Hello,

We supply welding equipment to builders of arc welding cells, who fit it into their own machines. We need a six-axis arc welding robot arm, delivered with a collision sensor and a 350 A MIG/MAG torch. Plan for 1,000 a year.

The arm must reach 1,437 mm to its wrist centre and carry 10 kg at the flange, with the load's centre up to 80 mm ahead of the flange and 50 mm off its axis. Joint speeds, from waist to flange, are 210, 190, 210, 400, 400 and 600°/s. It serves a station on each side, so the waist has to turn at least 150° both ways. Repeatability is ±0.1 mm.

The floor plates have four M16 bolts on a 240 mm square, and the foot must stay inside 320 mm square, cable plugs apart. Tools fit ISO 9409-1-50-4-M6. With its torch the arm may weigh 160 kg, and it is set down by crane.

Our cabinet supplies 200 V three-phase motor current and 24 V for brakes. When power fails the arm must stay where it is, and it must still know its position after six months unpowered. If control of the waist or shoulder is lost at full speed, the arm must be stopped mechanically, and the repair must not need a new casting.

Wire, gas and welding current arrive from an overhead balancer in a 28 mm hose. Spatter and grinding dust fall on everything, and welding current must not reach the arm's bearings. Our customers replace cables themselves, so that must not mean opening a gear room.

The maker is a foundry with its own machine shop. Its mill can't take the longest pieces of an arm this size, and its boring head is too small for the largest seats.

Regards

The designer's answer:

**What the reach does to the shoulder**

I start with the links, because they set every torque. The shoulder axis J2 stands 150 mm ahead of the waist, the lower arm is 600 mm long, and the wrist centre lies 680 mm ahead of the elbow and 100 mm above it. Stretched out, that gives 150 + 600 + √(680² + 100²) = 1,437 mm.

The worst static case is the arm held level. The 10 kg load then sits 1.47 m from J2 and asks 144 N·m. I estimate 22 kg of lower arm, 18 kg at the elbow, 9 kg of forearm and 3 kg of wrist, which add about 300 N·m. The sum is near 445 N·m, so J2 gets a 500 N·m cycloidal reducer at 145:1. Only about 50 N·m is left, and 5 kg more at one metre would use it up. That decides the materials. Elbow housing, roll housing, forearm and wrist body are A356 castings. Lower arm and turret are ductile iron, and the base, whose weight costs no torque, is cast iron.

The lower arm is a hollow beam with 7 mm walls. Its weakest section is at a pair of 18 mm core holes, where the section modulus is about 15,000 mm³. J2's full peak of 1,250 N·m would give 1,250,000 / 15,000 ≈ 83 MPa there. That is a nominal stress, and the hole edges still need a strain test. A J2 stop post's 30 kN at 100 mm radius puts up to 3,000 N·m on the arm, and the thicker post asked for below up to 5,500, so this section must be worked out for that harder blow too. Twelve M10 screws join arm and reducer, and hold 12 × 40 kN × 0.15 × 42 mm ≈ 3,000 N·m by friction.

At the elbow, load, forearm and wrist ask about 150 N·m of a 245 N·m reducer. The waist lifts nothing, but it has to swing roughly 60 kg·m². Its 900 N·m peak gives 15 rad/s², so it reaches 210°/s in a quarter of a second. On the floor, J2's peak pulls 1,250 / (2 × 0.24) = 2.6 kN on each of two M16 bolts.

**A waist with its motor on the axis**

Cables can rise through a hollow waist reducer or hang outside it. A hollow one pushes the motor off the axis and needs another gear mesh. I put the motor upright on the axis, straight into a 126:1 reducer, and let the harness hang in a loop. The base is therefore C-shaped: its head overhangs a front column and the loop swings underneath. The price is space, since the loop reaches about 330 mm behind the axis.

The harness goes on along the lower arm's outer face to a junction box behind the elbow. Its free loops and its branches to the four outer motors and the battery board run in a spatter sleeve. It plugs into the four outer motors and the junction box from outside. At the base it ends in the panel's own connectors, and on the turret one cable ends at the battery board, so the panel, the front cover, the board's lid and the elbow's hood come off for a change.

**Driving the wrist from behind**

The hose comes from overhead, so the wrist needn't pass it. It does have to pass the wires of J5 and J6. J4 therefore uses a hollow strain wave unit, with its motor 68 mm to one side and gears of 44 and 92 teeth. A fixed tube keeps the wires off the fast shaft. The unit's crossed rollers alone carry the forearm: about 100 N·m at rest and, as an estimate still to be tested, 470 at the waist's peak torque, against 580 allowed running.

For J5, a motor on the bend axis would stick out beside the fork. I lay it across the forearm, 155 mm further back. A belt would need a tensioner, so four spur gears bridge the distance. Each mesh has 0.04 mm of backlash. Three meshes on the J5 gear's 21.5 mm radius, divided by the 50:1 unit and carried 430 mm to the wire, come to 0.05 mm. The wrist hangs between the J5 unit on the right and a hollow trunnion with a ball bearing on the left, through which the J6 wires pass.

The allowed load sits up to 187 mm from J5. With the wrist's own weight that is about 19 N·m, against 22 rated at J5 and 27 at J4. J6 sees 10 × 9.81 × 0.05 = 4.9 N·m of its 10.

At the required joint speeds the motors turn at 4,410, 4,590, 4,410, 4,180, 5,310 and 5,000 rpm. The first three may run at 5,000 and the others at 6,000. Stall torque times ratio exceeds the rated joint torque on every axis.

The torch sits 114 mm above the flange axis, and its 45° neck brings the wire back to within about 11 mm of that axis. Turning J6 then moves the weld point only on a small circle. A 14 mm phenolic disc between flange and sensor keeps welding current out of the wrist.

**When control is lost**

A rigid stop would pass the blow to the castings. I use soft solid steel posts that bend and are replaced. The waist stores about ½ × 60 × 3.67² = 400 J. Its post, 24 mm thick at the root, meets a dog under the turret at 171.7°. J2 has two smaller posts under urethane caps, and one at the elbow meets a lug at both ends of J3's travel. J4, J5 and J6 have only the controller's limits.

**Castings, seats and building order**

At 1,000 a year, sand castings with drilling jigs suit the foundry. The lower arm is too long for the mill, so it is roughed on a larger gantry mill. Both its reducer seats are then ground in one holding, which keeps J2 and J3 parallel. The large reducer seats in base, turret and elbow are ground as well. The brief names neither a gantry mill nor a grinder, so the maker has to confirm both or place the work outside. Flat covers and stays are laser-cut sheet; only the deep cable cover on the forearm is moulded. Motors, reducers, bearings, seals, sensor and torch are bought.

Building starts at the base with the stop post, then the turret with its reducer, then J2 and the lower arm. Arm bolts enter from the motor side, so the motors follow. The elbow comes next. The wrist is built on a bench, put into the fork and held by the J5 unit and the trunnion, and the finished forearm is bolted to the elbow. Harnesses are threaded while every room that they end in is open, then those covers close. Each pinion fits through its motor's seat and leaves with the motor.

**Against the brief**

- Reach: met, 1,437 mm.
- Payload: not shown yet at the stated load centre; J2 is the tightest, at about 445 of 500 N·m on estimated masses, and the harness and any excess mass could take half of what is left. The moment must be summed again from the pieces' real masses; if it passes 500, the arm must get lighter or the reducer larger.
- Speeds: met on all six axes by motor speed.
- Waist: met, ±170° against 150° asked.
- Repeatability: to be tested. J5's gears alone may take 0.05 mm.
- Mass: met. I budget 132.5 kg with the torch; adding up the pieces and wires gives nearer 141, still under 160.
- Foot, bolts and flange: met. The foot is about 286 mm at its widest, of 320 allowed.
- Crane: met by calculation in one pose only, with a rear leg of 2,050 mm and a front leg of 1,885. The front eyebolt then takes about 115 kg along its shank. Slung otherwise, one eye may have to carry all 141 kg at a slant. An M8 may carry only 140 kg, and that along its shank, so both are M10, good for 230 kg along the shank and 170 kg at up to 45°.
- Supply: met, all six motors are made for 200 V and their brakes for 24 V.
- Holding without power: every motor has a spring-applied brake; to be tested with full load.
- Position memory: six encoders at 50 µA drain 0.3 mA. Four AA cells in series, at 2 Ah, last about nine months; to be tested.
- Lost control: missed, and still to be tested. By estimate the waist's post takes about 400 J, which leaves no margin, and a motor that still pushes would add to the blow: 900 N·m over 9° is another 140 J. J2's posts take 300 J, but meet ½ × 44 × 3.32² = 240 J and 150 J of push. At the rear stop the arm's weight adds 445 N·m over 7°, or 50 J, and the motor's rotor, by estimate 0.0007 kg·m² seen through 145:1, another 80 J. All three posts must be thicker, and their sockets, the dog and the castings checked for the harder blow. Bent as far, a post takes energy with the cube of its thickness: 540 J at the waist, to which its rotor's share has still to be added, ask for at least 27 mm instead of 24, and 520 J at J2's rear stop for 22 instead of 18. The blows then rise to about 34 and 55 kN. Pulling a bent post has to be tried too.
- Welding current: the insulator interrupts the path; to be tested at voltage.
- Spatter and dust: missed, and still to be tested. Gaskets and sealant close the wire and gear rooms and J1 to J3 have lip seals. The short branches to the four outer motors and the battery board would lie bare, so the sleeve goes on to those motors' plugs and the board's cable gland. But the strain wave units' outputs have no extra seal. All three need dust seals, whose room and friction have to be worked out.
- Cable change: met by layout. The wrist's wires cross the J4 gear case inside a dry tube, so no gear room has to be opened.

Several weak spots of my layout stay open. With the torch fitted, J5 stops at 55° on the torch's side unless J6 is near 90° or 270°; the buyer has to say whether that reaches every seam. The waist loop bends slightly tighter than is usual for its cables. The J2 and J3 loops do so clearly at the ends of travel, and the J6 wires have little room in the wrist. Before release the loops need wider bends or cables rated for these, and the J6 wires more room; then all of them need a flex-life test.

**Thin posts, open outputs and tight cable runs**

The model that follows still has the thin posts, the unsealed outputs and the tight cable runs. All three hold up its release.

design.py (build123d, millimetres) builds the pieces and their assembly, and ends with product, the parts list, where each made piece names the folder of its shop programs. Its other words: bodies: what moves as one, the first standing still; joins: how the copies of a body hold; joints: a tree, each at 0 in the pose drawn; couples: gears, screws, belts and cables; cables: drawn only; order: each copy with the way it comes from, and how far; show: about six seconds of the product at work; stands: false if it is held, hung or bolted down; mounted: what a wall, door or bench holds; yearly: how many are made in a year; spec: the ratings, loads, sizes and flows of such a product; drives: what moves each axis; tools: tool points with their payload; harnesses: wires and cables with their ends, holds and runs, cut to length. Part 1 of 4:

FILE: design.py
"""Six-axis arc welding robot, 1437 mm reach, with collision sensor and MIG/MAG torch.
Every link is drawn in its own frame: x to the robot's right, y forward, z up, with the lower arm upright and the forearm level."""

import math
from collections import namedtuple
from functools import cache

from build123d import *


# ---------------------------------------------------------------- axes
SHOULDER_Z = 450
SHOULDER_Y = 150
ARM_LENGTH = 600
ROLL_Z = 100
WRIST_Y = 680
FLANGE_Y = 100
POSE = {"J1": 0, "J2": 30, "J3": -16, "J4": 0, "J5": -60, "J6": 5}
TRAVEL = {"J1": (-170, 170), "J2": (-160, 90), "J3": (-83, 217), "J4": (-190, 190), "J5": (-140, 140), "J6": (-360, 360)}
# J5 ends 5 degrees before the sensor would meet the fork's root. The torch passes beside the fork only with J6 near 90 or 270 degrees.
# At any other J6 the controller ends J5 sooner on the torch's side, where the guard would meet the forearm at 96 degrees.
TORCH_J5 = 55  # the hose, bent on R100, then stays 10 off the forearm
TORCH_ZONES = [{"J6": (-80, 80), "J5": (TRAVEL["J5"][0], TORCH_J5)}, {"J6": (100, 260), "J5": (-TORCH_J5, TRAVEL["J5"][1])}]
# Sling it in no other pose, on legs of 2050 at the rear and 1885 in front: both pass behind the elbow, and the front eyebolt is pulled along its shank.
LIFTING_POSE = {"J1": 0, "J2": -15, "J3": -80, "J4": 0, "J5": 50, "J6": 0}

# ---------------------------------------------------------------- shop standards
DRAFT = math.tan(math.radians(1.2))
STOCK = 3
FIT = 0.04
PILOT_FIT = 0.01  # h6 in H7, for the pilots that set a gear mesh
ADAPTER_FIT = 0.03  # ground spigot in a ground seat: with both pilots, the motor stays within 0.025 of its reducer
BEARING_PRESS = 0.014
SLOT_PLAY = (0.5, 0.01)  # of a dowel, each way along its slot and across it
EDGE_BREAK = 0.3  # on cut edges that a hand meets; milled and tumbled pieces are drawn without it
PITCH = {3: 0.5, 4: 0.7, 5: 0.8, 6: 1, 8: 1.25, 10: 1.5}
CLEAR = {3: 3.4, 4: 4.5, 5: 5.5, 6: 6.6, 8: 9, 10: 11}
HEAD = {3: 5.5, 4: 7, 5: 8.5, 6: 10, 8: 13, 10: 16}
SHEET = 2.5
PLATE = 4
CORD = 1.5  # of all O-rings
GLAND = (2, 1.2)  # width and depth of their grooves
RUBBER = (1, 0.85)  # thickness of a gasket, free and squeezed
FOAM = (2, 1.4)  # closed-cell, under the moulded cover
KEY = {8: (2, 1), 14: (5, 2.3), 19: (6, 2.8)}  # DIN 6885: width, and depth in the hub
TAPER_PLUG = (8, 1)  # DIN 906 M8x1, which seals in its thread
MARK = (4, 2)  # width and depth of the zero marks: on each axis two of them line up at 0 degrees

# ---------------------------------------------------------------- bought drives
Motor = namedtuple("Motor", "side corner length flange pilot pilot_h pcd screw cap_d cap_h shaft shoulder tip end_screw")
MOTOR_130 = Motor(130, 38, 116, 12, 110, 6, 145, 8, 92, 38, 19, 8, 40, 6)
MOTOR_90 = Motor(90, 28, 92, 9, 80, 6, 100, 6, 92, 30, 14, 8, 30, 5)
MOTOR_62 = Motor(62, 20, 168, 8, 50, 5, 70, 5, 76, 36, 14, 18, 30, 5)
MOTOR_60 = Motor(60, 12, 74, 6, 50, 5, 70, 4, 52, 18, 8, 15, 22.5, 3)
MOTOR_40 = Motor(40, 13, 66, 6, 30, 5, 46, 3, 38, 16, 8, 8, 15.5, 3)

# The carriers are drawn with their bolts at even steps: through holes with head_z, blind threads without
Cycloid = namedtuple("Cycloid", "flange_d flange spigot_d spigot nose pcd screw screws first out_d rear face bolt_pcd bolt bolts first_bolt head_z gear_d")
RV42 = Cycloid(159, 21, 130, 14, 42, 145, 6, 16, 11.25, 118, 18, 47.5, 90, 10, 6, 0, None, 32)  # J1
UA25 = Cycloid(165, 21, 137, 14, 42, 151, 8, 12, 10, 110, 18, 47.5, 84, 10, 12, 15, -7, 32)  # J2; its bolts, class 12.9 at 73 N m, hold 3000 N m by friction
RV25 = Cycloid(133, 19, 113, 13, 39, 123, 5, 16, 11.25, 94, 17, 45, 70, 8, 12, 15, -8, 26)  # J3; at 37 N m they hold 1550 N m
CARRIER_BORE = 20  # the grease passes through it
INPUT_REACH = 13

Hollow = namedtuple("Hollow", "case_d case spigot_d pcd out_d out_from face out_pcd screw screws pilot shaft_d bore tail shaft_pcd")
WAVE32 = Hollow(115, 26, 85, 100, 142, 27, 50, 132, 5, 12, 100, 45, 36, 14, 40.5)
# Its crossed rollers are allowed 580 N m running. With 10 kg they get 100 at rest, and at most 355 at J3's peak torque and 470 at J1's.
J4_RING = (101, 121, 31, 41)  # inside, outside, and from z to z
Wave = namedtuple("Wave", "flange_d flange pcd spigot_d spigot body_d body out_d face out_pcd gear_from")
WAVE17 = Wave(79, 6, 71, 48, 6, 63, 29, 42, 32, 27, 7)

# ---------------------------------------------------------------- spur gears
MODULE = 1
BACKLASH = 0.02  # of each gear: J5's three meshes lose 0.05 at the wire's tip
GEAR_WIDTH = 8
PINION_TEETH = 27  # every pinion comes out with its motor, through the motor's seat
J4_TEETH = (44, 92)
J5_IDLER_TEETH = 60
J5_GEAR_TEETH = 43
J6_IDLER_TEETH = 39
J4_PINION_WIDTH = 13
J4_GEAR_WIDTH = 10
J4_GEAR_GRIP = 18
IDLER_SEAT = 22 - BEARING_PRESS
POST_COLLAR = 2
POST_SHANK = 8

# ---------------------------------------------------------------- base
FOOT = 283
FOOT_THICK = 24
FOOT_HOLES = 240
HEAD_SIDE = 240
HEAD_Z = (249, 302)
HEAD_FACE = 304
HEAD_BOSS = 164
HEAD_THREADS = [(98, -110), (109, -102), (-74, -74)]
COLUMN_X = 76
COLUMN_Y = (54, 138)
ENTRY_Z = 195  # where the harness leaves the column
COVER_FACE = 139
ROOM_FLOOR = 72  # y of the closed room behind the cover
PANEL_FACE = -84  # the connectors look to the rear, from a hollow plinth on the foot
PANEL_Z = 62
PANEL_SIZE = (252, 66)
CONNECTOR_X = (59, -59)  # power and signals
PLINTH_WALL = 8
WELL_D = 114  # through foot and plinth, for the tools that reach the J1 bolts
J1_GREASE_ROOM = (62, 3)  # under the carrier: diameter and depth
J1_CARRIER_SEAL = 72
J1_OUTLET = (-24, -11)
ENTRY_D = 44
STOP_RADIUS = 104
STOP_D = (24, 16)  # root and tip
STOP_Z = (232, 276, 296, 316, 328)  # foot, mouth of the socket, both ends of the cone, tip
STOP_ROOM = (52, 26)  # into which the post bends
DOG_SIZE = (94, 22, 14)  # its flange
DOG_TOOTH = (14, 12)
DOG_SOCKET = 4
BUFFER_POST_D = (20, 18)  # shank and tip
BUFFER_SOCKET = 45
BUFFER_ROOM = (22, 10, 18)  # width, travel and depth of the room into which a J2 post bends
BUFFER_SIZE = (36, 18)
BUFFER_CROWN = 3
INDEX_AT = (100, 100)
INDEX_SIZE = (24, 30)
INDEX_GRIP = 20  # under the head of its screw
INDEX_DOWEL = (-7, -7)

# ---------------------------------------------------------------- turret
TURRET_Z = (340, 360)
TURRET_PARTING = 350
TURRET_PAD = 362
J1_MOTOR_Z = 376
J1_INLET = (-18, -54)
WALL_X = (51, 78)
BOSS_X = 23  # from BOSS_Y forward the wall begins here, and is as thick as the boss
BOSS_Y = 50
BOSS_R = 92
WALL_FILLET = 7
TOE_Y = 204  # the plate runs on under the boss
J2_CASE_X = 49
J2_ADAPTER_X = (16, 30)
J2_BUFFER_R = 100
J2_BUFFER_ANGLES = (210, 248)
J2_OVERRUN = 2  # degrees past the travel at which the lug meets a buffer
J2_BUFFER_X = 75
TURRET_TOOLING = [(-76, -44), (96, 66)]
EYES = [((-68, -79), 384), ((41, SHOULDER_Y + 40), 537)]  # the battery's lid comes off over the rear one, and the forearm passes over the front one
TURRET_CLAMP_AT = (24, -128)
CLAMP_PITCH = 46
CLAMP_AXIS = 21
CLAMP_TOP = 40
CLAMP_BORE = 33
BRACKET_SCREWS = [(-124, 72), (-101, 72)]
STAY_SCREWS = [(97, -32), (97, -2)]
POST_SCREWS = [(8, -91), (26, -91)]

# ---------------------------------------------------------------- lower arm
# rows: z, inner x, outer x, half width, lean of the inner and outer face, corner radius
ARM_ROWS = [(-80, 100, 132, 60, 2, 2, 6), (0, 98, 137, 68, 2, 2, 6), (60, 94, 141, 59, 2, 2, 6), (110, 97, 145, 47, 1.5, 1.5, 6), (160, 103, 147, 41, 1, 1, 6),
            (230, 107, 149, 38, 1, 1, 6), (320, 105, 145, 37, 1, 1, 6), (420, 98, 137, 39, 1, 1, 6), (480, 90, 131, 44, 1, 1, 6), (530, 83, 122, 54, 1.5, 1.5, 6),
            (570, 80, 111, 63, 1.5, 1.5, 6), (604, 80, 100, 66, 1.5, 1.5, 6)]
ARM_WALL = 7
LOWER_HUB = (75, 80, 116)  # radius, inner and outer x
UPPER_HUB = (73, 75, 105)
ARM_HOLES = [(122, 138), (124, 303), (115, 435)]  # in the rear face; the upper two go on through the front face
ARM_HOLE_D = 18
ARM_INNER_HOLE = (24, 148)  # diameter and z
ARM_OUTER_HOLES = (24, (300, 405))  # under the rail
ARM_PAD = (18, 62, 84, 140)  # in the lower dish: half width, from z to z, and x of its face
RAIL_PADS = [(170, 151), (204, 151), (436, 140), (470, 140)]  # z, and x of the face
RAIL_SCREW_Y = 23
CARRIER_SEALS = (103, 88)
ARM_OUTLETS_X = (104, 87)  # of the grease outlets in the front of both hubs

# ---------------------------------------------------------------- elbow
ELBOW_PARTING = 24
ELBOW_X = 68
ELBOW_R = 74
J3_CASE_X = 33
J3_ADAPTER_X = (-2, 14)
J3_BUFFER_AT = (108, 45)
ELBOW_STAY_SCREWS = [(114, 111), (134, 111)]
ELBOW_STAY_X = 80
GEARCASE_Y = (108, 121)  # the rear wall
J4_SEAL = (52, 62, 7)
J4_SEAL_Y = 119
HOOD_REAR = -82
DRUM_R = 78
DRUM_Y = 208
BULKHEAD_Y = (148, 160)
J4_MOTOR_ANGLE = 173
TUBE_D = (21, 25)
TUBE_Y = (92, 217)
JUNCTION_AT = (-8, ROLL_Z)
JUNCTION_SIDE = 47
JUNCTION_Y = (58, 90, 100)  # rim, floor and front
JUNCTION_PITCH = 21  # of its four sockets

# ---------------------------------------------------------------- forearm
# rows: y, left x, right x, half height, lean of the left and right face, corner radius
FOREARM_ROWS = [(222, -36, 36, 36, 1, 1, 33), (270, -36, 37, 36, 1, 1, 33), (310, -40, 43, 38, 1, 5, 32), (360, -45, 54, 42, 1.2, 14, 25), (410, -54, 65, 46, 1.2, 20, 13),
                (465, -63, 76, 47, 1.2, 19, 7), (515, -63, 78, 47, 1.2, 2.5, 6), (560, -63, 78, 47, 1.2, 1.2, 6), (745, -63, 78, 47, 1.2, 1.2, 6)]
FOREARM_ROOM = [(170, -27, 27, 27, 1, 1, 24), (270, -29, 30, 29, 1, 1, 26), (310, -33, 36, 31, 1, 4, 25), (360, -38, 44, 35, 1, 8, 20), (410, -46, 44, 37, 1, 2, 12),
                (465, -48, 44, 38, 1, 1, 8), (557, -48, 44, 38, 1, 1, 8)]
BELL_R = 72
FORK_X = (-60, 75)
FORK_GAP = 42
FORK_ROOT = 563
NOSE_R = 55
J5_CASE_X = 55
J5_MOTOR_X = 47
GEAR_FLOOR_X = 60
TRUNNION_X = -51
TRUNNION_PCD = 59
TRUNNION_BEARING = (35, 47, 7)  # 6807-2RS
TRUNNION_SEAL = (35, 47, 4.5)
TRUNNION_BORE = 29
TIE_BAR = (-53, 446)
CHANNEL_MOUNT = (590, 0)
HATCH_Z = -48
HATCH_SEAT = HATCH_Z - RUBBER[1]
SIDE_COVER_X = FORK_X[1] + RUBBER[1]
CABLE_COVER_X = FORK_X[0] - FOAM[1]

# ---------------------------------------------------------------- wrist
WRIST_X = 40
TOWER_X = 33
TOWER_Z = 93
WRIST_BODY_Y = (-44, 37)
J6_MOTOR_Y = 31
J6_CASE_Y = 54
CAP_THICK = 11
CAP_CHAMFER = 5
J5_WEB_X = 12
COIL_ROOM = (57, -22, 9)  # diameter, and from x to x: the J6 wires lie coiled in it
COIL_BAR = (2, -32, 13)  # knee of the cast bridge that they are tied to

# ---------------------------------------------------------------- tool
TOOL_PCD = 50  # ISO 9409-1-50-4-M6
TOOL_RING = 9
TOOL_SPIGOT = 40
TOOL_SPIGOT_FIT = 0.06  # f7 in H8, both turned
INSULATOR_THICK = 14
SENSOR_PCD = 64
SENSOR_BODY = 20
SENSOR_LEAD_AT = 15
SENSOR_LENGTH = 35
HOLDER_THICK = 26
HOLDER_PCD = 26
TORCH_Z = 114
TORCH_D = 38
TORCH_PIN_R = 23
SENSOR_PINS = [(0, 24), (0, 16)]  # in its foot and its head
NECK_ANGLE = 45


# ================================================================ shapes that the pieces share
SIDES = {"+X": (1, 0, 0), "-X": (-1, 0, 0), "+Y": (0, 1, 0), "-Y": (0, -1, 0), "+Z": (0, 0, 1), "-Z": (0, 0, -1)}
BOTTOM = (Align.CENTER, Align.CENTER, Align.MIN)


def across(axis, level):
    """The sketch plane square to an axis. Its coordinates are (y, z), (x, z) or (x, y)."""
    return {"X": Plane.YZ.offset(level), "Y": Plane.XZ.offset(-level), "Z": Plane.XY.offset(level)}[axis[-1]]


def spot(side, at, level):
    """A place on a face, with its z pointing out of that side."""
    plane = across(side, level)
    return Plane(plane.from_local_coords(at), plane.x_dir, SIDES[side]).location


def polar(radius, angle, at=(0, 0)):
    return at[0] + radius * math.cos(math.radians(angle)), at[1] + radius * math.sin(math.radians(angle))


def ring(pcd, count, start=0, at=(0, 0)):
    return [polar(pcd / 2, start + 360 * k / count, at) for k in range(count)]


def case_holes(reducer, at=(0, 0)):
    return ring(reducer.pcd, reducer.screws, reducer.first, at)


def carrier_holes(reducer, at=(0, 0)):
    return ring(reducer.bolt_pcd, reducer.bolts, reducer.first_bolt, at)


def adapter_holes(reducer, at=(0, 0), turn=0):
    """Four places between the case's screws."""
    return ring(reducer.pcd, 4, 360 / reducer.screws - turn, at)


def rect(u0, u1, v0, v1, radius=0):
    return [(u0, v0, radius), (u1, v0, radius), (u1, v1, radius), (u0, v1, radius)]


def octagon(side, corner, radius=0):
    a, b = side / 2, side / 2 - corner
    return [(u, v, radius) for u, v in [(a, -b), (a, b), (b, a), (-b, a), (-a, b), (-a, -b), (-b, -a), (b, -a)]]


def both_sides(half):
    """An outline from its half below the first axis."""
    return half + [(u, -v, *r) for u, v, *r in half[::-1] if v]


def both_hands(half):
    """An outline from its right half."""
    return half + [(-u, *rest) for u, *rest in half[::-1]]


def wrap(start, centre, radius, end):
    """Corners that lead from one point, clockwise round a circle, to another."""
    leave, arrive = [math.degrees(math.atan2(p[1] - centre[1], p[0] - centre[0]) + way * math.acos(radius / math.dist(p[:2], centre))) for p, way in ((start, -1), (end, 1))]
    step = (leave - arrive) % 360 / 3
    return [start, *[(*polar(radius / math.cos(math.radians(step / 2)), leave - step * k, centre), radius) for k in (0.5, 1.5, 2.5)], end]


def outline(corners):
    """The face inside corners (u, v) or (u, v, radius)."""
    points, edges, ends = [Vector(*c[:2]) for c in corners], [], []
    for k, (here, corner) in enumerate(zip(points, corners)):
        back, on = (points[k - 1] - here).normalized(), (points[(k + 1) % len(points)] - here).normalized()
        radius, half = (corner[2] if len(corner) > 2 else 0), math.radians(back.get_angle(on)) / 2
        leg = radius / math.tan(half)
        ends.append((here + back * leg, here + (back + on).normalized() * (radius / math.sin(half) - radius) if radius else None, here + on * leg))
    for (start, middle, end), (after, _, _) in zip(ends, ends[1:] + ends[:1]):
        if middle is not None:
            edges.append(Edge.make_three_point_arc(start, middle, end))
        if (after - end).length > 1e-6:
            edges.append(Edge.make_line(end, after))
    return Face(Wire(edges))


def inset(corners, by):
    """Anticlockwise corners, moved inward."""
    points, moved = [Vector(*c[:2]) for c in corners], []
    for k, (here, corner) in enumerate(zip(points, corners)):
        a, b = (here - points[k - 1]).normalized(), (points[(k + 1) % len(points)] - here).normalized()
        to = here + Vector(-a.Y - b.Y, a.X + b.X) * (by / (1 + a.dot(b)))
        radius = corner[2] if len(corner) > 2 else 0
        moved.append((to.X, to.Y, radius and max(radius - math.copysign(1, a.cross(b).Z) * by, 1)))
    return moved


def prism(axis, corners, start, end):
    return Solid.extrude(across(axis, start) * outline(corners), Vector(SIDES["+" + axis[-1]]) * (end - start))


def rod(axis, d, start, end, at=(0, 0)):
    return Solid.make_cylinder(d / 2, abs(end - start), Plane(spot("+" + axis[-1], at, min(start, end))))


def turned(profile):
    """The solid of revolution about z of corners (radius, z)."""
    return Solid.revolve(Plane.XZ * outline(profile), 360, Axis.Z)


def stack(axis, levels, edge=0):
    """A ruled loft through (level, corners), with its two end faces rounded."""
    solid = Solid.make_loft([across(axis, level) * outline(corners).outer_wire() for level, corners in levels], ruled=True)
    faces = solid.faces().sort_by(getattr(Axis, axis))
    return solid.fillet(edge, faces[0].edges() + faces[-1].edges()) if edge else solid


def slab(axis, corners, start, end, parting=0, edge=0):
    """A cast block: the outline holds at the parting, and narrows from there by the draft."""
    levels = [start, parting, end] if start < parting < end else [start, end]
    return stack(axis, [(level, inset(corners, abs(level - parting) * DRAFT)) for level in levels], edge)


def even(rows, step=22):
    """Rows at even steps, on curves that pass through the given ones and never overshoot them."""
    rates = [[(v - u) / (b[0] - a[0]) for u, v in zip(a, b)] for a, b in zip(rows, rows[1:])]
    slopes = [rates[0], *([2 * p * q / (p + q) if p * q > 0 else 0 for p, q in zip(a, b)] for a, b in zip(rates, rates[1:])), rates[-1]]
    count, out = round((rows[-1][0] - rows[0][0]) / step), []
    for i in range(count + 1):
        s = rows[0][0] + (rows[-1][0] - rows[0][0]) * i / count
        k = min(sum(r[0] <= s for r in rows), len(rows) - 1) - 1
        h = rows[k + 1][0] - rows[k][0]
        t = (s - rows[k][0]) / h
        out.append([(1 + 2 * t) * (1 - t) ** 2 * a + t * (1 - t) ** 2 * h * p + t * t * (3 - 2 * t) * b + t * t * (t - 1) * h * q
                    for a, b, p, q in zip(rows[k], rows[k + 1], slopes[k], slopes[k + 1])])
    return out


def limb(axis, rows):
    """A smooth link through its rows. Both side faces lean in from the parting."""
    sections = [across(axis, s) * outline(both_sides([(x0, 0), (x0 + lean0, -half, r), (x1 - lean1, -half, r), (x1, 0)])).outer_wire()
                for s, x0, x1, half, lean0, lean1, r in even(rows)]
    return Solid.make_loft(sections)


def blend(first, second, radius):
    """Two cast bodies, run together with a fillet."""
    whole = (first + second).solid()
    return whole.fillet(radius, new_edges(first, second, combined=whole))


def folded(axis, line, thick, start, end):
    """Bent sheet, seen along its bends: the metal lies left of the line, and the inside radius is one thickness."""
    points, near, far = [Vector(*p) for p in line], [], []
    ways = [(b - a).normalized() for a, b in zip(points, points[1:])]
    for here, a, b in zip(points, ways[:1] + ways, ways + ways[-1:]):
        to, turn = here + Vector(-a.Y - b.Y, a.X + b.X) * (thick / (1 + a.dot(b))), round(a.cross(b).Z, 6)
        near.append((here.X, here.Y, turn and thick * (2 if turn > 0 else 1)))
        far.append((to.X, to.Y, turn and thick * (1 if turn > 0 else 2)))
    return prism(axis, near + far[::-1], start, end)


# Machined features. Each piece lists them by the side that they are cut from; top and floor are coordinates along that axis.
Pocket = namedtuple("Pocket", "name corners top floor")
Bore = namedtuple("Bore", "name d top floor at lead", defaults=((0, 0), 0))  # with a lead-in chamfer it is an H7 seat
Groove = namedtuple("Groove", "name d top at")  # for an O-ring, d across outside
Drilled = namedtuple("Drilled", "name d points top depth")
Sunk = namedtuple("Sunk", "name d points top depth")
Tapped = namedtuple("Tapped", "name d points top depth fine", defaults=(0,))  # fine: the pitch, if it isn't the coarse one
Reamed = namedtuple("Reamed", "name d points top depth")
Slot = namedtuple("Slot", "name d at toward top depth")  # for a dowel that only clocks the piece: it points toward the dowel or pilot that locates it
Lead = namedtuple("Lead", "name d top floor at lead")  # a lead-in at the far end of a seat
POINT = math.tan(math.radians(20))


def post_socket(at, seat, room=0):
    return Bore("post socket", BUFFER_POST_D[0], seat - room, seat - BUFFER_SOCKET, at, 0.6)


def turned_by(corners, angle, at=(0, 0)):
    return [(*polar(v, angle + 90, polar(u, angle, at)), *r) for u, v, *r in corners]


def slot_corners(slot):
    (half, r), (u, v) = [slot.d / 2 + play for play in SLOT_PLAY], slot.at
    return turned_by(rect(-half, half, -r, r, r), math.degrees(math.atan2(slot.toward[1] - v, slot.toward[0] - u)), slot.at)


def grease_way(at, top, length, d=4, thread=11):
    return [Drilled("grease way", d, [at], top, length), Tapped("taper plug", TAPER_PLUG[0], [at], top, thread, TAPER_PLUG[1])]


def zero_mark(side, start, end, face):
    (u0, v0), (u1, v1), half, out = start, end, MARK[0] / 2, sum(SIDES[side])
    return Pocket("zero mark", rect(u0 - half, u1 + half, v0 - half, v1 + half, 1.6), face + out, face - out * MARK[1])


def pitch_of(thread):
    return thread.fine or PITCH[thread.d]


def pilot_hole(hole):
    """Diameter and full depth of the drill that goes first."""
    if isinstance(hole, Tapped):
        return round(hole.d - pitch_of(hole) + 0.001, 1), hole.depth + 2 * pitch_of(hole)
    return (hole.d - 0.2, hole.depth + 1) if isinstance(hole, Reamed) else (hole.d, hole.depth)


def removed(side, cut):
    """The solids that one feature takes away."""
    if isinstance(cut, Pocket):
        return [prism(side, cut.corners, cut.floor, cut.top)]
    if isinstance(cut, Slot):
        return [prism(side, slot_corners(cut), cut.top - sum(SIDES[side]) * cut.depth, cut.top)]
    r = cut.d / 2
    if isinstance(cut, Groove):
        return [spot(side, cut.at, cut.top) * turned(rect(r - GLAND[0], r, -GLAND[1], 0))]
    if isinstance(cut, (Bore, Lead)):
        depth = abs(cut.top - cut.floor)
        mouth = [(r, -cut.lead), (r + cut.lead, 0)] if cut.lead else [(r, 0)]
        return [spot(side, cut.at, cut.top) * turned([(0, 0), (0, -depth), (r, -depth), *mouth])]
    d, depth = pilot_hole(cut)
    step = [(d / 2, -cut.depth), (r, -cut.depth)] if d < cut.d else []
    hole = turned([(0, 0), (0, -depth - (0 if isinstance(cut, Sunk) else POINT * d / 2)), (d / 2, -depth), *step, (r, 0)])
    return [spot(side, at, cut.top) * hole for at in cut.points]


def machine(cuts):
    """Takes the listed features out of the part that is being built."""
    for side, features in cuts.items():
        add([solid for cut in features for solid in removed(side, cut)], mode=Mode.SUBTRACT)


# ================================================================ base
J1_FACE = TURRET_Z[0] - RV42.face
FOOT_BOLTS = [(u, v) for u, v, _ in rect(-FOOT_HOLES / 2, FOOT_HOLES / 2, -FOOT_HOLES / 2, FOOT_HOLES / 2)]
TERMINAL_ROOM = rect(-48, 48, ENTRY_Z - 79, ENTRY_Z + 27, 14)
BASE_COVER = rect(-66, 66, ENTRY_Z - 93, ENTRY_Z + 41, 6)
BASE_COVER_SCREWS = [(u, v) for u, v, _ in inset(BASE_COVER, 7)] + [(x, ENTRY_Z - 26) for x in (-59, 59)]
PANEL = rect(-PANEL_SIZE[0] / 2, PANEL_SIZE[0] / 2, PANEL_Z - PANEL_SIZE[1] / 2, PANEL_Z + PANEL_SIZE[1] / 2, 6)
PANEL_WINDOW = rect(-106, 106, PANEL_Z - 20, PANEL_Z + 20, 6)
PANEL_SCREWS = [(x, PANEL_Z + side * (PANEL_SIZE[1] / 2 - 6.5)) for side in (-1, 1) for x in (-117, -39, 39, 117)]
EARTH_AT = (34, ENTRY_Z - 39)  # its seat is left bare of paint
EARTH_Y = ROOM_FLOOR + 3
BASE_STAY_SCREWS = [(x, ENTRY_Z - 52) for x in (-14, 14)]
BASE_STAY_Y = COLUMN_Y[0] - 2
STOP_AT = (0, STOP_RADIUS)
STOP_SCREW = (0, STOP_Z[0] + 14)
INDEX_DOWEL_AT = (INDEX_AT[0] + INDEX_DOWEL[0], INDEX_AT[1] + INDEX_DOWEL[1])
BASE_CUTS = {
    "-Z": [Pocket("mounting face", rect(-190, 190, -190, 190, 26), -6, 0),
           Sunk("seats of the J1 bolts", 19, carrier_holes(RV42), HEAD_Z[0] - 8, J1_FACE - 35 - HEAD_Z[0] + 8),
           Drilled("floor bolts M16", 18, FOOT_BOLTS, 0, FOOT_THICK + 5)],
    "+Z": [Pocket("top of the bosses", rect(-160, 160, -140, 170, 42), HEAD_FACE + 8, HEAD_FACE),
           Bore("room for the J1 case", RV42.spigot_d + 4, HEAD_FACE, J1_FACE + 4),
           Bore("J1 carrier seat", RV42.out_d, J1_FACE + 4, J1_FACE, lead=0.8),
           Bore("grease room", J1_GREASE_ROOM[0], J1_FACE, J1_FACE - J1_GREASE_ROOM[1]),
           Groove("J1 seal groove", J1_CARRIER_SEAL, J1_FACE, (0, 0)),
           Drilled("J1 bolts", CLEAR[10], carrier_holes(RV42), J1_FACE, 37),
           Pocket("room for the stop post", rect(-STOP_ROOM[0] / 2, STOP_ROOM[0] / 2, STOP_RADIUS - STOP_ROOM[1] / 2, STOP_RADIUS + STOP_ROOM[1] / 2, 12), HEAD_FACE, STOP_Z[1]),
           Bore("post socket", STOP_D[0], STOP_Z[1], STOP_Z[0], STOP_AT, 0.6),
           Tapped("index block", 8, [INDEX_AT], HEAD_FACE, 12),
           Reamed("dowel", 4, [INDEX_DOWEL_AT], HEAD_FACE, 6),
           Tapped("mastering gauge", 6, HEAD_THREADS, HEAD_Z[1], 9)],
    "+Y": [Pocket("cover face", rect(-110, 110, 60, 280, 32), COVER_FACE + 4, COVER_FACE),
           Bore("harness entry", ENTRY_D, ROOM_FLOOR + 1, BASE_STAY_Y - 1, (0, ENTRY_Z)),
           Sunk("earth seat", 22, [EARTH_AT], EARTH_Y + STOCK, STOCK),
           Tapped("earth", 6, [EARTH_AT], EARTH_Y, 11),
           Tapped("cover", 4, BASE_COVER_SCREWS, COVER_FACE, 9),
           Tapped("stop post", 6, [STOP_SCREW], COVER_FACE, 26)],
    "-Y": [Pocket("panel face", rect(-142, 142, PANEL[0][1] - 1, PANEL[2][1] + 14, 10.5), PANEL_FACE - 5, PANEL_FACE)]}
# J1's grease goes in beside the motor, down through the reducer, and out under the head.
BASE_OUTLET = {"-Z": grease_way(J1_OUTLET, HEAD_Z[0], 43, 6)}
BASE_THREADS = {"-Y": [Tapped("connector plate", 4, PANEL_SCREWS, PANEL_FACE, 9)], **BASE_OUTLET}
# Each seat takes an ISO 7089 washer for M16, 30 across, and runs out at the foot's corner
SEAT_CUTTER = 125
BOLT_SEATS = [Bore("seat of a floor bolt", SEAT_CUTTER, FOOT_THICK + 3, FOOT_THICK - 3, (x + math.copysign(44, x), y + math.copysign(10, y))) for x, y in FOOT_BOLTS]
HEAD_TOOLING = ring(90, 6, 30)
FOOT_TOOLING = [(side * x, y) for x, y in ((130, 55), (70, -125)) for side in (-1, 1)]
PLINTH_TOOLING = [(x, PANEL_Z + z) for x in (-122, 122) for z in (-14, 0, 14)]
BASE_JIG = {"+Z": [Drilled("tooling holes", CLEAR[6], HEAD_TOOLING, HEAD_FACE + 5, 62), Drilled("tooling holes", CLEAR[6], FOOT_TOOLING, FOOT_THICK + 2, FOOT_THICK + 9)],
            "+Y": [Drilled("tooling holes", CLEAR[6], PLINTH_TOOLING, PANEL_FACE + 14, 20)],
            "-Y": [Tapped("harness stay", 6, BASE_STAY_SCREWS, BASE_STAY_Y, ROOM_FLOOR - BASE_STAY_Y + 3)]}


@cache
def base_skin():
    """C-shaped: the head overhangs a column at the front, so that the harness can swing under it. A hollow plinth braces the column, and leads the cables to the rear."""
    a, (y0, y1), (z0, z1) = HEAD_SIDE / 2, COLUMN_Y, HEAD_Z
    head = stack("X", [(x, rect(-y, y, z0 + abs(x) * DRAFT, z1 - abs(x) * DRAFT, 7)) for x, y in [(-a, a - 9), (10 - a, a), (0, a + 2.5), (a - 10, a), (a, a - 9)]], 4)
    deck = PANEL[2][1] + 4
    column = slab("X", [(0, 12), (a - 14, 12), (a - 14, z0 + 12), (y0, z0 + 12), (y0, deck + 2, 22), (0, deck - 16, 12)], -COLUMN_X, COLUMN_X)
    column = column.fillet(9, [e for e in column.edges() if abs(e.center().X) > COLUMN_X - 1 and e.bounding_box().size.Z > 5])
    foot = slab("X", rect(-FOOT / 2 - 1.5, FOOT / 2 + 1.5, -6, FOOT_THICK + 2, 9), -FOOT / 2, FOOT / 2, edge=4)
    plinth = (prism("Z", both_hands([(130, PANEL_FACE - 9), (130, PANEL_FACE + 12, 5), (115, PANEL_FACE + 13, 4), (113, 56, 40), (66, 128, 8)]), 12, 200)
              & slab("X", rect(PANEL_FACE - 4.8, 140, 0, deck), -140, 140)).solid()
    plinth = plinth.fillet(3, [e for e in plinth.edges() if e.center().Z > deck - 4 and abs(e.center().X) > 1 and e.center().Y > PANEL_FACE])
    with BuildPart() as skin:
        add([blend(blend(column, foot, 7), head, 7), plinth])
        add(slab("X", [(y0 + 16, 4, 12), (y1, 4, 12), (y1, z0 + 20, 40), (a - 2, z1 - 4, 14), (y0 + 16, z1 - 4, 12)], -COLUMN_X, COLUMN_X, edge=9))  # its front half
        roof = slab("X", rect(-a - 20, a + 20, z1 - 12, HEAD_FACE + 5), -a, a)
        add([rod("Z", 172, z1 - 8, z1 + 12) & roof, slab("X", rect(82, 119, z1 - 9, HEAD_FACE + 4.5, 3), -16, 114)])
        add(slab("X", rect(-101, -78, z1 - 6, HEAD_FACE + 4, 2), -10, 10))
        add(slab("X", rect(y1 - 8, COVER_FACE + 3.5, ENTRY_Z - 94, ENTRY_Z + 42, 3), -66.5, 66.5))
        add(slab("X", rect(BASE_STAY_Y - 3, y0 + 6, ENTRY_Z - 64, ENTRY_Z + 30, 2), -30, 30))
    return skin.part


@cache
def base_cores():
    """The head is hollow round a solid boss, and open by a slot in three sides. One closed room runs from the cover, down the column and through the plinth on both sides of the well, to the panel."""
    a, (y0, y1), (z0, z1) = HEAD_SIDE / 2, COLUMN_Y, HEAD_Z
    with BuildPart() as head:
        add(prism("Z", rect(9 - a, a - 9, 9 - a, 58, 14), z0 + 13, z1 - 13))
        add(turned([(0, z0), (HEAD_BOSS / 2 + 24, z0), (HEAD_BOSS / 2, z0 + 16, 14), (HEAD_BOSS / 2, z1 - 16, 14), (HEAD_BOSS / 2 + 24, z1), (0, z1)]), mode=Mode.SUBTRACT)
        add([prism("X", rect(-35, 55, 266, 282, 7), side * (a - 20), side * (a + 30)) for side in (-1, 1)])
        add(prism("Y", rect(-45, 45, 266, 282, 7), -a - 30, 20 - a))
    terminals = stack("Y", [(ROOM_FLOOR, TERMINAL_ROOM), (y1 + 50, TERMINAL_ROOM)], 4) - rod("Y", 18, ROOM_FLOOR - 1, EARTH_Y + STOCK, EARTH_AT)
    roof, rear, half = PANEL[2][1] + 1 - PLINTH_WALL, PANEL_FACE + 12, TERMINAL_ROOM[1][0]
    with BuildPart() as room:
        add(prism("X", [(rear, 11, 8), (y1 - 16, 11, 8), (y1 - 16, 58), (50, 58, 20), (16, roof, 20), (rear, roof, 4)], -120, 120))
        add(prism("Z", both_hands([(107, rear - 9), (104, 52, 32), (60, 116, 12)]), 0, 200), mode=Mode.INTERSECT)
        add(rod("Z", WELL_D + 2 * PLINTH_WALL, 0, 200), mode=Mode.SUBTRACT)
        add([terminals, prism("Z", rect(-half + 1, half - 1, ROOM_FLOOR + 1, y1 - 16, 8), 12, 140), prism("Y", PANEL_WINDOW, PANEL_FACE - 50, rear + 3)])
    return [head.part, room.part, rod("Z", WELL_D, -35, 128), prism("Y", rect(-30, 30, ENTRY_Z - 64, ENTRY_Z + 30), y0 - 25, BASE_STAY_Y)]


def cast_piece(skin, cores, *steps):
    with BuildPart() as piece:
        add(skin)
        add(cores, mode=Mode.SUBTRACT)
        for cuts in steps:
            machine(cuts)
    return piece.part


def make_base():
    return cast_piece(base_skin(), base_cores(), BASE_JIG, BASE_CUTS, {"+Z": BOLT_SEATS}, BASE_THREADS)


# ================================================================ turret
SHOULDER = (SHOULDER_Y, SHOULDER_Z)
J2_BUFFERS = [polar(J2_BUFFER_R, angle, SHOULDER) for angle in J2_BUFFER_ANGLES]
POST_ROOM = rect(-BUFFER_ROOM[0] / 2, BUFFER_POST_D[0] / 2 + BUFFER_ROOM[1], -BUFFER_ROOM[0] / 2, BUFFER_ROOM[0] / 2, 10)
POST_ROOMS = [turned_by(POST_ROOM, angle + push, at) for at, angle, push in zip(J2_BUFFERS, J2_BUFFER_ANGLES, (90, -90))]
TURRET_CLAMP_SCREWS = [(TURRET_CLAMP_AT[0], TURRET_CLAMP_AT[1] + side * CLAMP_PITCH / 2) for side in (-1, 1)]
DOG = rect(-DOG_SIZE[0] / 2, DOG_SIZE[0] / 2, -DOG_SIZE[1] / 2, DOG_SIZE[1] / 2, 10.5)
DOG_HOLES = [(side * (DOG_SIZE[0] - DOG_SIZE[1]) / 2, 0) for side in (-1, 1)]
DOG_SCREWS = [(x, -STOP_RADIUS) for x, _ in DOG_HOLES]
TURRET_JIG = {"-Y": [Tapped("mastering gauge", 6, [(93, TURRET_PARTING)], -103, 14), Drilled("gauge point", 8, [(21, TURRET_PARTING + 2)], -161, 3.5)]}
TURRET_CUTS = {
    "-Z": [Pocket("underside", rect(-190, 155, -200, 240, 42), TURRET_Z[0] - 6, TURRET_Z[0]),
           Bore("J1 case seat", RV42.spigot_d, TURRET_Z[0], TURRET_Z[0] + RV42.rear + 2, lead=1),
           Tapped("J1 case", RV42.screw, case_holes(RV42), TURRET_Z[0], 11),
           Drilled("tooling holes", CLEAR[6], TURRET_TOOLING, TURRET_Z[0], 22),
           Pocket("dog socket", [(x, y - STOP_RADIUS, r) for x, y, r in inset(DOG, -FIT)], TURRET_Z[0], TURRET_Z[0] + DOG_SOCKET),
           Tapped("stop dog", 8, DOG_SCREWS, TURRET_Z[0] + DOG_SOCKET, 21),
           zero_mark("-Z", (INDEX_AT[0], 78), (INDEX_AT[0], 86), TURRET_Z[0])],
    "+Z": [Pocket("J1 motor face", rect(-47, 47, -47, 47, 10.5), J1_MOTOR_Z + 6, J1_MOTOR_Z),
           Bore("J1 motor seat", MOTOR_90.pilot, J1_MOTOR_Z, TURRET_Z[1] - 1, lead=1),
           Tapped("J1 motor", 6, ring(MOTOR_90.pcd, 4, 45), J1_MOTOR_Z, 10.5),
           Sunk("plug seat", 14, [J1_INLET], J1_MOTOR_Z + 3, 3),
           Tapped("grease inlet", 8, [J1_INLET], J1_MOTOR_Z, 19),
           Pocket("clamp pad", rect(4, 42, -170, -80, 10.5), TURRET_PAD + 5, TURRET_PAD),
           Pocket("post pad", rect(-10, 44, -104, -72, 10.5), TURRET_PAD + 5, TURRET_PAD),
           Pocket("stay pad", rect(85, 125, -50, 16, 10.5), TURRET_PAD + 5, TURRET_PAD),
           Pocket("bracket pad", rect(-146, -82, 46, 92, 10.5), TURRET_PAD + 5, TURRET_PAD),
           Tapped("harness fittings", 6, TURRET_CLAMP_SCREWS + BRACKET_SCREWS + STAY_SCREWS + POST_SCREWS, TURRET_PAD, 13),
           *[Sunk("eyebolt seat", 30, [at], z + 5, 5) for at, z in EYES],
           *[Tapped("eyebolt", 10, [at], z, 19) for at, z in EYES]],
    "+X": [Bore("room for the J2 flange", UA25.flange_d + 1, WALL_X[1] + 2, J2_CASE_X, SHOULDER),
           Bore("J2 case seat", UA25.spigot_d, J2_CASE_X, J2_ADAPTER_X[1] - 1, SHOULDER, 1),
           Tapped("J2 case", UA25.screw, case_holes(UA25, SHOULDER), J2_CASE_X, 11),
           *[Bore("buffer seat", BUFFER_SIZE[0] + 4, J2_BUFFER_X + 7, J2_BUFFER_X, at) for at in J2_BUFFERS],
           *[Pocket("room for the post", room, J2_BUFFER_X, J2_BUFFER_X - BUFFER_ROOM[2]) for room in POST_ROOMS],
           *[post_socket(at, J2_BUFFER_X, BUFFER_ROOM[2]) for at in J2_BUFFERS],
           zero_mark("+X", (SHOULDER_Y, SHOULDER_Z + BOSS_R - 7), (SHOULDER_Y, SHOULDER_Z + BOSS_R + 2), WALL_X[1] - 4.5)],
    "-X": [Bore("adapter face", 170, J2_ADAPTER_X[1] - 9, J2_ADAPTER_X[1], SHOULDER),
           Tapped("adapter", 6, adapter_holes(UA25, SHOULDER), J2_ADAPTER_X[1], 11)]}


@cache
def turret_skin():
    """A flat plate, and the shoulder wall that rises from its rear corner, doubles in thickness ahead of the J1 motor, and comes down round the J2 boss to the plate's toe."""
    (low, top), (x0, x1) = TURRET_Z, WALL_X
    rim = [(-36, -126, 14), (8, -126, 6), (8, -161, 8), (40, -161, 8), (40, -118, 10), (104, -98, 14), (108, 84, 5), (x1 + 1, 84, 4), (x1 + 1, TOE_Y, 6), (10, TOE_Y, 14),
           (-34, 92, 40), (-80, 86, 20), (-140, 86, 10), (-140, 46, 10), (-92, 10, 30), (-90, -90, 20)]
    plate = slab("Z", rim, low - STOCK, top, TURRET_PARTING, 2.5)
    side = [(-97, low + 8), (-90, 394, 14), *wrap((20, 434, 50), SHOULDER, BOSS_R, (TOE_Y - 11, top + 7, 8)), (TOE_Y - 10, low + 8)]
    plan = [(x0, -200), (x1, -200), (x1, 300), (BOSS_X, 300), (BOSS_X, BOSS_Y, 12), (x0, BOSS_Y, 10)]
    wall = (prism("X", side, 0, 100) & slab("Z", rect(BOSS_X - 9, x1, -200, 300), TURRET_PARTING + 1, 560, TURRET_PARTING)).solid()
    wall = wall.fillet(4, [e for e in wall.edges() if e.center().X > x1 - 8 and e.center().Z > low + 12])
    wall = (wall & slab("Z", [(x + 9 * (x == x1), *rest) for x, *rest in plan], TURRET_PARTING, 570, TURRET_PARTING)).solid()
    root = slab("Z", [(x0, -94, 3), (x1, -94, 4), (x1, TOE_Y - 12, 4), (BOSS_X, TOE_Y - 12, 4), *plan[4:]], low + 14, top + WALL_FILLET + 0.5, TURRET_PARTING - 10)
    fillets = blend(prism("Z", rect(0, 100, -120, 220), low + 14, top - 0.4), root, WALL_FILLET)
    rib = (prism("Y", [(-48, top - 3), (40, top - 3), (40, 452), (BOSS_X + 5, 452), (BOSS_X - 3, 418, 50)], 0, 100)
           & slab("Z", rect(-60, 60, BOSS_Y + 1, BOSS_Y + 18), top - 5, 460, top - 5))  # between the two motors
    with BuildPart() as skin:
        add(blend(plate, turned([(0, top - 4), (72, top - 4), (68, J1_MOTOR_Z + 2, 4), (0, J1_MOTOR_Z + 2)]), 4))
        add([wall, rib, fillets & slab("Z", inset(rim, 3), low + 12, top + 20, low + 12)])
        for pad in (rect(12, 36, -157, -86, 4), rect(-2, 34, -99, -79, 4), rect(87, 104, -42, 8, 4), rect(-136, -88, 52, 82, 4)):
            add(slab("Z", pad, top - 3, TURRET_PAD + 2, top - 3))
        add(slab("Z", rect(-32, 2, -122, -106, 6), top - 6, top + 10, top - 6, 3))
        add(slab("Z", rect(x1 - 10, x1 + 3, J2_BUFFERS[0][0] - 19, J2_BUFFERS[0][0] + 19, 3), top - 4, J2_BUFFERS[0][1], top - 4))  # under the rear buffer
        add(slab("Z", rect(x1 - 10, x1 + 1.5, -24, 32, 2), top - 4, top + 38, top - 4, 1))  # land for the rating plate
        for (at, z), foot in zip(EYES, (top - 4, SHOULDER_Z + 45)):
            add(spot("+Z", at, 0) * turned([(0, foot), (14.5, foot), (13.5, z + 2), (0, z + 2)]))
    return skin.part


@cache
def turret_cores():
    waist = turned([(0, 310), (62, 310), (62, TURRET_Z[1] - STOCK), (37, TURRET_Z[1] - STOCK), (37, 395), (0, 395)])
    shoulder = spot("+X", SHOULDER, 0) * turned([(0, -10), (62, -10), (62, J2_CASE_X + STOCK), (77, J2_CASE_X + STOCK), (77, 110), (0, 110)])
    return [waist, shoulder]


def make_turret():
    return cast_piece(turret_skin(), turret_cores(), TURRET_CUTS, TURRET_JIG)


# ================================================================ lower arm
J2_FACE = J2_CASE_X + UA25.face
J3_FACE = J3_CASE_X + RV25.face
ELBOW = (0, ARM_LENGTH)
ARM_DISHES = [([(-66, -56, 50), (66, -56, 50), (26, 105, 22), (-26, 105, 22)], 132), (rect(-47, 47, ARM_LENGTH - 62, ARM_LENGTH + 50, 46), UPPER_HUB[2] - 3),
              (both_hands([(38, ARM_LENGTH - 88, 5), (58, ARM_LENGTH, 5)]), UPPER_HUB[2] + 1.5)]
ARM_SEATS = [Bore("J2 carrier seat", UA25.out_d, J2_FACE - 4, J2_FACE, lead=0.8), Bore("J3 carrier seat", RV25.out_d, UPPER_HUB[1], J3_FACE, ELBOW, 0.6)]  # ground in one holding
ARM_CUTS = {
    "-X": [Bore("rim of the lower hub", 164, LOWER_HUB[1] - 7, LOWER_HUB[1]),
           Bore("rim of the upper hub", 160, UPPER_HUB[1] - 7, UPPER_HUB[1], ELBOW),
           Bore("room for the J2 case", UA25.spigot_d + 4, LOWER_HUB[1], J2_FACE - 4),
           *ARM_SEATS,
           Bore("grease room", 38, J3_FACE - 1, J3_FACE + 14, ELBOW),
           Groove("J2 seal groove", CARRIER_SEALS[0], J2_FACE, (0, 0)),
           Groove("J3 seal groove", CARRIER_SEALS[1], J3_FACE, ELBOW),
           zero_mark("-X", (0, BOSS_R), (0, BOSS_R + 22), LOWER_HUB[1] + 1),
           zero_mark("-X", (-UPPER_HUB[0] - 2, ARM_LENGTH), (6 - UPPER_HUB[0], ARM_LENGTH), UPPER_HUB[1])],
    "+X": [Pocket("rail pad", rect(-38, 38, z - 12, z + 12, 4.5), x + STOCK, x) for z, x in RAIL_PADS]}

ARM_OUTLETS = {"+Y": [*grease_way((ARM_OUTLETS_X[0], 0), LOWER_HUB[0], 48, 5), *grease_way((ARM_OUTLETS_X[1], ARM_LENGTH), UPPER_HUB[0], 56, 5)]}
ARM_THREADS = {"-X": [Tapped("J2 carrier", 10, carrier_holes(UA25), J2_FACE, 18), Tapped("J3 carrier", 8, carrier_holes(RV25, ELBOW), J3_FACE, 14)],
               "+X": [Tapped("cable rail", 5, [(-RAIL_SCREW_Y, z), (RAIL_SCREW_Y, z)], x, 18) for z, x in RAIL_PADS], **ARM_OUTLETS}
# The lug meets each J2 buffer squarely: with its rear face, and with a front face that lies along the buffer's radius.
LUG_REAR = polar(J2_BUFFER_R, J2_BUFFER_ANGLES[0] - TRAVEL["J2"][1] - J2_OVERRUN)[0] + BUFFER_SIZE[0] / 2
LUG_FRONT = turned_by([(64, BUFFER_SIZE[0] / 2), (111, BUFFER_SIZE[0] / 2, 4)], J2_BUFFER_ANGLES[1] - TRAVEL["J2"][0] + J2_OVERRUN)
J2_LUG = [(LUG_REAR, 58), *LUG_FRONT, (30, 108, 20), (0, 110), (LUG_REAR, 109, 4)]
ARM_TOOLING = [(y, z) for y in (-14, 14) for z in (235, 370)]
ARM_JIG = {"+X": [Drilled("tooling holes", CLEAR[6], ARM_TOOLING, 150, 53)]}


@cache
def arm_skin():
    """A slim beam that bows outward between two round hubs."""
    arm = limb("Z", ARM_ROWS) - (prism("X", rect(-90, 90, -100, 0), 80, 160) - rod("X", 142, 70, 170))
    for (r, x0, x1), at in ((LOWER_HUB, (0, 0)), (UPPER_HUB, ELBOW)):
        hub = (rod("X", 2 * r, x0 - 10, x1 + 10, at) & slab("Y", rect(x0 - 4, x1 + 1, -200, 800), -90, 90)).solid()
        arm = blend(arm, hub.fillet(6, [e for e in hub.edges() if e.center().X > x1 - 2 and e.geom_type != GeomType.LINE]), 7)
    with BuildPart() as skin:
        add(blend(arm, slab("Y", rect(72, 100, ARM_LENGTH - 128, ARM_LENGTH - 106, 5), -36, 36, edge=3), 3))  # lug that meets the J3 buffer
        add(prism("X", J2_LUG, 70, 120) & slab("Y", rect(81, 106, 40, 130), -80, 80))
        for z, x in RAIL_PADS:
            add(slab("Y", rect(x - 14, x + 3, z - 9, z + 9, 4), -32, 32, edge=2))
    return skin.part


@cache
def arm_cores():
    rows = [(z, x0 + ARM_WALL, x1 - ARM_WALL, half - ARM_WALL, a, b, 4) for z, x0, x1, half, a, b, _ in even(ARM_ROWS) if 115 < z < 500]
    with BuildPart() as room:
        add(limb("Z", rows))
        add([rod("Y", ARM_HOLE_D, -65, front, at) for at, front in zip(ARM_HOLES, (0, 65, 65))])
        add(rod("X", ARM_INNER_HOLE[0], 70, 112, (0, ARM_INNER_HOLE[1])))
        add([rod("X", ARM_OUTER_HOLES[0], 124, 180, (0, z)) for z in ARM_OUTER_HOLES[1]])
    hub = spot("+X", (0, 0), 0) * turned([(0, 20), (67, 20), (67, J2_FACE - 7), (52, J2_FACE - 7), (52, J2_FACE - STOCK), (30, J2_FACE - STOCK), (30, 122, 6), (0, 122)])
    dishes = [prism("X", corners, floor, floor + 60) for corners, floor in ARM_DISHES]
    lower, upper, between_ribs = [dish.fillet(2.5, dish.faces().sort_by(Axis.X)[0].edges()) for dish in dishes]
    half, z0, z1, x = ARM_PAD
    pad = stack("X", [(level, rect(-half, half, z0, z1, 8)) for level in (x - 20, x)], 2)
    ledge = prism("Y", [(120, z0 - 22), (x - 8, z0 - 22), (x - 4.5, z0 - 18, 3), (x - 4.5, 140), (120, 140)], -70, 70)
    return [room.part, hub, lower - pad - ledge, upper + between_ribs]


def make_lower_arm():
    return cast_piece(arm_skin(), arm_cores(), ARM_JIG, ARM_CUTS, ARM_THREADS)


# ================================================================ elbow housing
ROLL = (0, ROLL_Z)
J4_MOTOR_AT = polar(MODULE * sum(J4_TEETH) / 2, J4_MOTOR_ANGLE, ROLL)
GEARCASE = [(-66, 32, 10), (ELBOW_PARTING, 29), (65, 31, 10), (65, 169, 10), (ELBOW_PARTING, 171), (-64, 168, 10), (-72, 150, 12), (-109, 147, 20), (-109, 70, 20), (-70, 62, 14)]
ROLL_SCREWS = [(x, ROLL_Z + z) for x, z, _ in rect(57, -57, 61, -61)] + [(-98, 136), (-98, 81)]
ROLL_DOWELS = [(-36, 156), (36, 44)]
J4_MOTOR_SCREWS = ring(MOTOR_62.pcd, 4, 45, J4_MOTOR_AT)
HOOD_SCREWS = [(-18, 140), (4, 140)]
HOOD_TAIL_SCREW = (29, 67)
HOOD_SEAT_Y = HOOD_REAR + SHEET
ELBOW_PLUG = (134, 76)
ELBOW_SEAT_X = ELBOW_X - 4
GEAR_ROOM_Y = J4_SEAL_Y + J4_SEAL[2]
ELBOW_TOOLING = ROLL_SCREWS[0:4:2]
J3_ADAPTER_FACE = Bore("adapter face", 156, J3_ADAPTER_X[1] - 6, J3_ADAPTER_X[1])
ELBOW_JIG = {"-X": [Tapped("adapter", 5, adapter_holes(RV25), J3_ADAPTER_X[1], 12)]}
ELBOW_CUTS = {
    "+X": [Bore("room for the J3 flange", RV25.flange_d + 1, ELBOW_X + 2, J3_CASE_X),
           Bore("J3 case seat", RV25.spigot_d, J3_CASE_X, J3_ADAPTER_X[1] - 1, lead=1),
           Tapped("J3 case", RV25.screw, case_holes(RV25), J3_CASE_X, 12.5),
           Pocket("stay pad", rect(96, 152, 92, 132, 10.5), ELBOW_STAY_X + STOCK, ELBOW_STAY_X),
           Tapped("harness stay", 5, ELBOW_STAY_SCREWS, ELBOW_STAY_X, 11),
           Bore("buffer seat", BUFFER_SIZE[0] + 3, ELBOW_SEAT_X + 3, ELBOW_SEAT_X, J3_BUFFER_AT),
           post_socket(J3_BUFFER_AT, ELBOW_SEAT_X),
           Sunk("plug seat", 14, [ELBOW_PLUG], ELBOW_X, ELBOW_X - ELBOW_SEAT_X),
           Drilled("grease way", 5, [ELBOW_PLUG], ELBOW_SEAT_X, 26),
           Tapped("grease inlet", 8, [ELBOW_PLUG], ELBOW_SEAT_X, 10),
           zero_mark("+X", (-ELBOW_R - 2, 0), (9 - ELBOW_R, 0), ELBOW_X)],
    "+Y": [Pocket("joint face", rect(-150, 110, -10, 205, 32), BULKHEAD_Y[0] + 8, BULKHEAD_Y[0]),
           Bore("room for the gear", 98, BULKHEAD_Y[0], GEAR_ROOM_Y, ROLL),
           Bore("room for the pinion", 56, BULKHEAD_Y[0], GEARCASE_Y[1], J4_MOTOR_AT),
           Bore("J4 motor seat", MOTOR_62.pilot, GEARCASE_Y[1], GEARCASE_Y[0] - 1, J4_MOTOR_AT, 0.3),
           Bore("seal seat", J4_SEAL[1], GEAR_ROOM_Y, J4_SEAL_Y, ROLL, 0.8),
           Bore("tube seat", TUBE_D[1], J4_SEAL_Y, GEARCASE_Y[0] - 7, ROLL, 0.5),
           Drilled("tooling holes", 5, ELBOW_TOOLING, BULKHEAD_Y[0], 45),
           Tapped("roll housing", 6, ROLL_SCREWS, BULKHEAD_Y[0], 14),
           Reamed("dowels", 4, ROLL_DOWELS, BULKHEAD_Y[0], 6)],
    "-Y": [Pocket("J4 motor face", [(-125, 60, 11), (-30, 60, 11), (-30, 116, 5), (17, 116, 11), (17, 178, 11), (-125, 178, 11)], GEARCASE_Y[0] - 7, GEARCASE_Y[0]),
           Lead("J4 motor seat", MOTOR_62.pilot, *GEARCASE_Y, J4_MOTOR_AT, 0.8),
           Tapped("J4 motor and hood", 5, J4_MOTOR_SCREWS + HOOD_SCREWS, GEARCASE_Y[0], 9.5),
           Bore("hood pad", 36, HOOD_SEAT_Y - 5, HOOD_SEAT_Y, HOOD_TAIL_SCREW),
           Tapped("hood", 5, [HOOD_TAIL_SCREW], HOOD_SEAT_Y, 9.5)]}


@cache
def elbow_skin():
    """The J3 boss, a web that climbs forward from it, and the J4 gear case with a lobe for its motor."""
    web = slab("X", [(-30, -40, 10), (16, -68, 20), (145, -34, 24), (146, 146, 6), (108, 146, 16), (-20, 78, 30), (-78, 80, 8), (-70, 10, 10)],
               ELBOW_PARTING - 6, ELBOW_X - 2, ELBOW_PARTING, 4)
    case = prism("Y", GEARCASE, 90, 170) & slab("X", rect(GEARCASE_Y[0] - 4, BULKHEAD_Y[0] + 5, 0, 200), -120, 80, ELBOW_PARTING)
    scoop = [(26, 82, 5), (84, 62, 8), (98, 126, 6)]
    with BuildPart() as skin:
        add([web, case, slab("X", rect(HOOD_SEAT_Y - STOCK, -62, 58, 76, 3), ELBOW_PARTING - 4, 38, ELBOW_PARTING)])
        add(spot("+X", (0, 0), 0) * turned([(0, J3_ADAPTER_X[1] - STOCK), (ELBOW_R - 4, J3_ADAPTER_X[1] - STOCK), (ELBOW_R + 1, ELBOW_PARTING), (ELBOW_R, ELBOW_X, 3), (0, ELBOW_X)]))
        add(slab("X", rect(GEARCASE_Y[0] + 10, BULKHEAD_Y[0] + 4, 152, 176, 3), -48, 28, ELBOW_PARTING, 2))  # pad for the user's equipment
        add(stack("X", [(ELBOW_X - 6, rect(100, 144, 97, 127, 9)), (ELBOW_STAY_X + 2, rect(105, 142, 102, 122, 5))]))
        add(spot("+X", J3_BUFFER_AT, 0) * turned([(0, 10), (17, 10, 3), (18, ELBOW_PARTING), (0, ELBOW_PARTING)]))
        add(slab("X", turned_by(rect(62, 82, -16, 16, 4), 222), ELBOW_PARTING - 4, ELBOW_X - 4, ELBOW_PARTING, 2))  # lug for the mastering gauge
        add(stack("X", [(ELBOW_X - 8, inset(scoop, 3)), (ELBOW_X, scoop)]), mode=Mode.SUBTRACT)
    return skin.part


@cache
def elbow_cores():
    """The J3 bore, the gear room, and the trough in which the harness comes down. Ahead of the trough the web keeps its whole thickness."""
    pitch = spot("+X", (0, 0), 0) * turned([(0, -15), (53, -15), (53, J3_CASE_X + STOCK), (64, J3_CASE_X + STOCK), (64, 95), (0, 95)])
    floor = GEAR_ROOM_Y + STOCK
    gears = rod("Y", 92, floor, 200, ROLL) + rod("Y", 52, floor, 200, J4_MOTOR_AT) + prism("Y", rect(-66, -10, 86, 124), floor, 200)
    trough = stack("X", [(x, [(-40, 77, 9), (40, 77, 30), (68, 112, 30), (72, 185, 9), (-40, 185, 9)]) for x in (-10, 48)], 8)
    return [pitch, gears, trough]


def make_elbow_housing():
    return cast_piece(elbow_skin(), elbow_cores(), ELBOW_CUTS, {"-X": [J3_ADAPTER_FACE]}, ELBOW_JIG)


# ================================================================ roll housing: the front half of the J4 gear case
ROLL_FLANGE_Y = BULKHEAD_Y[0] + 13
ROLL_PLUG = (-87, 108)
DRUM_STEP_Y = BULKHEAD_Y[1] + 10
J4_CASE_SCREWS, J4_OUTPUT_SCREWS = ring(WAVE32.pcd, WAVE32.screws, 15), ring(WAVE32.out_pcd, WAVE32.screws, 15)
BULKHEAD_SCREWS = [(x, ROLL_Z + z) for x, z in J4_CASE_SCREWS]
J4_CASE_HEAD_Y = BULKHEAD_Y[0] + 5.5
ROLL_TOOLING = ring(38, 4, 45, ROLL)  # in a sunk web, which goes when the case seat is bored
ROLL_WEB_Y = BULKHEAD_Y[0] + 6
ROLL_PARTING = ROLL_WEB_Y + 1
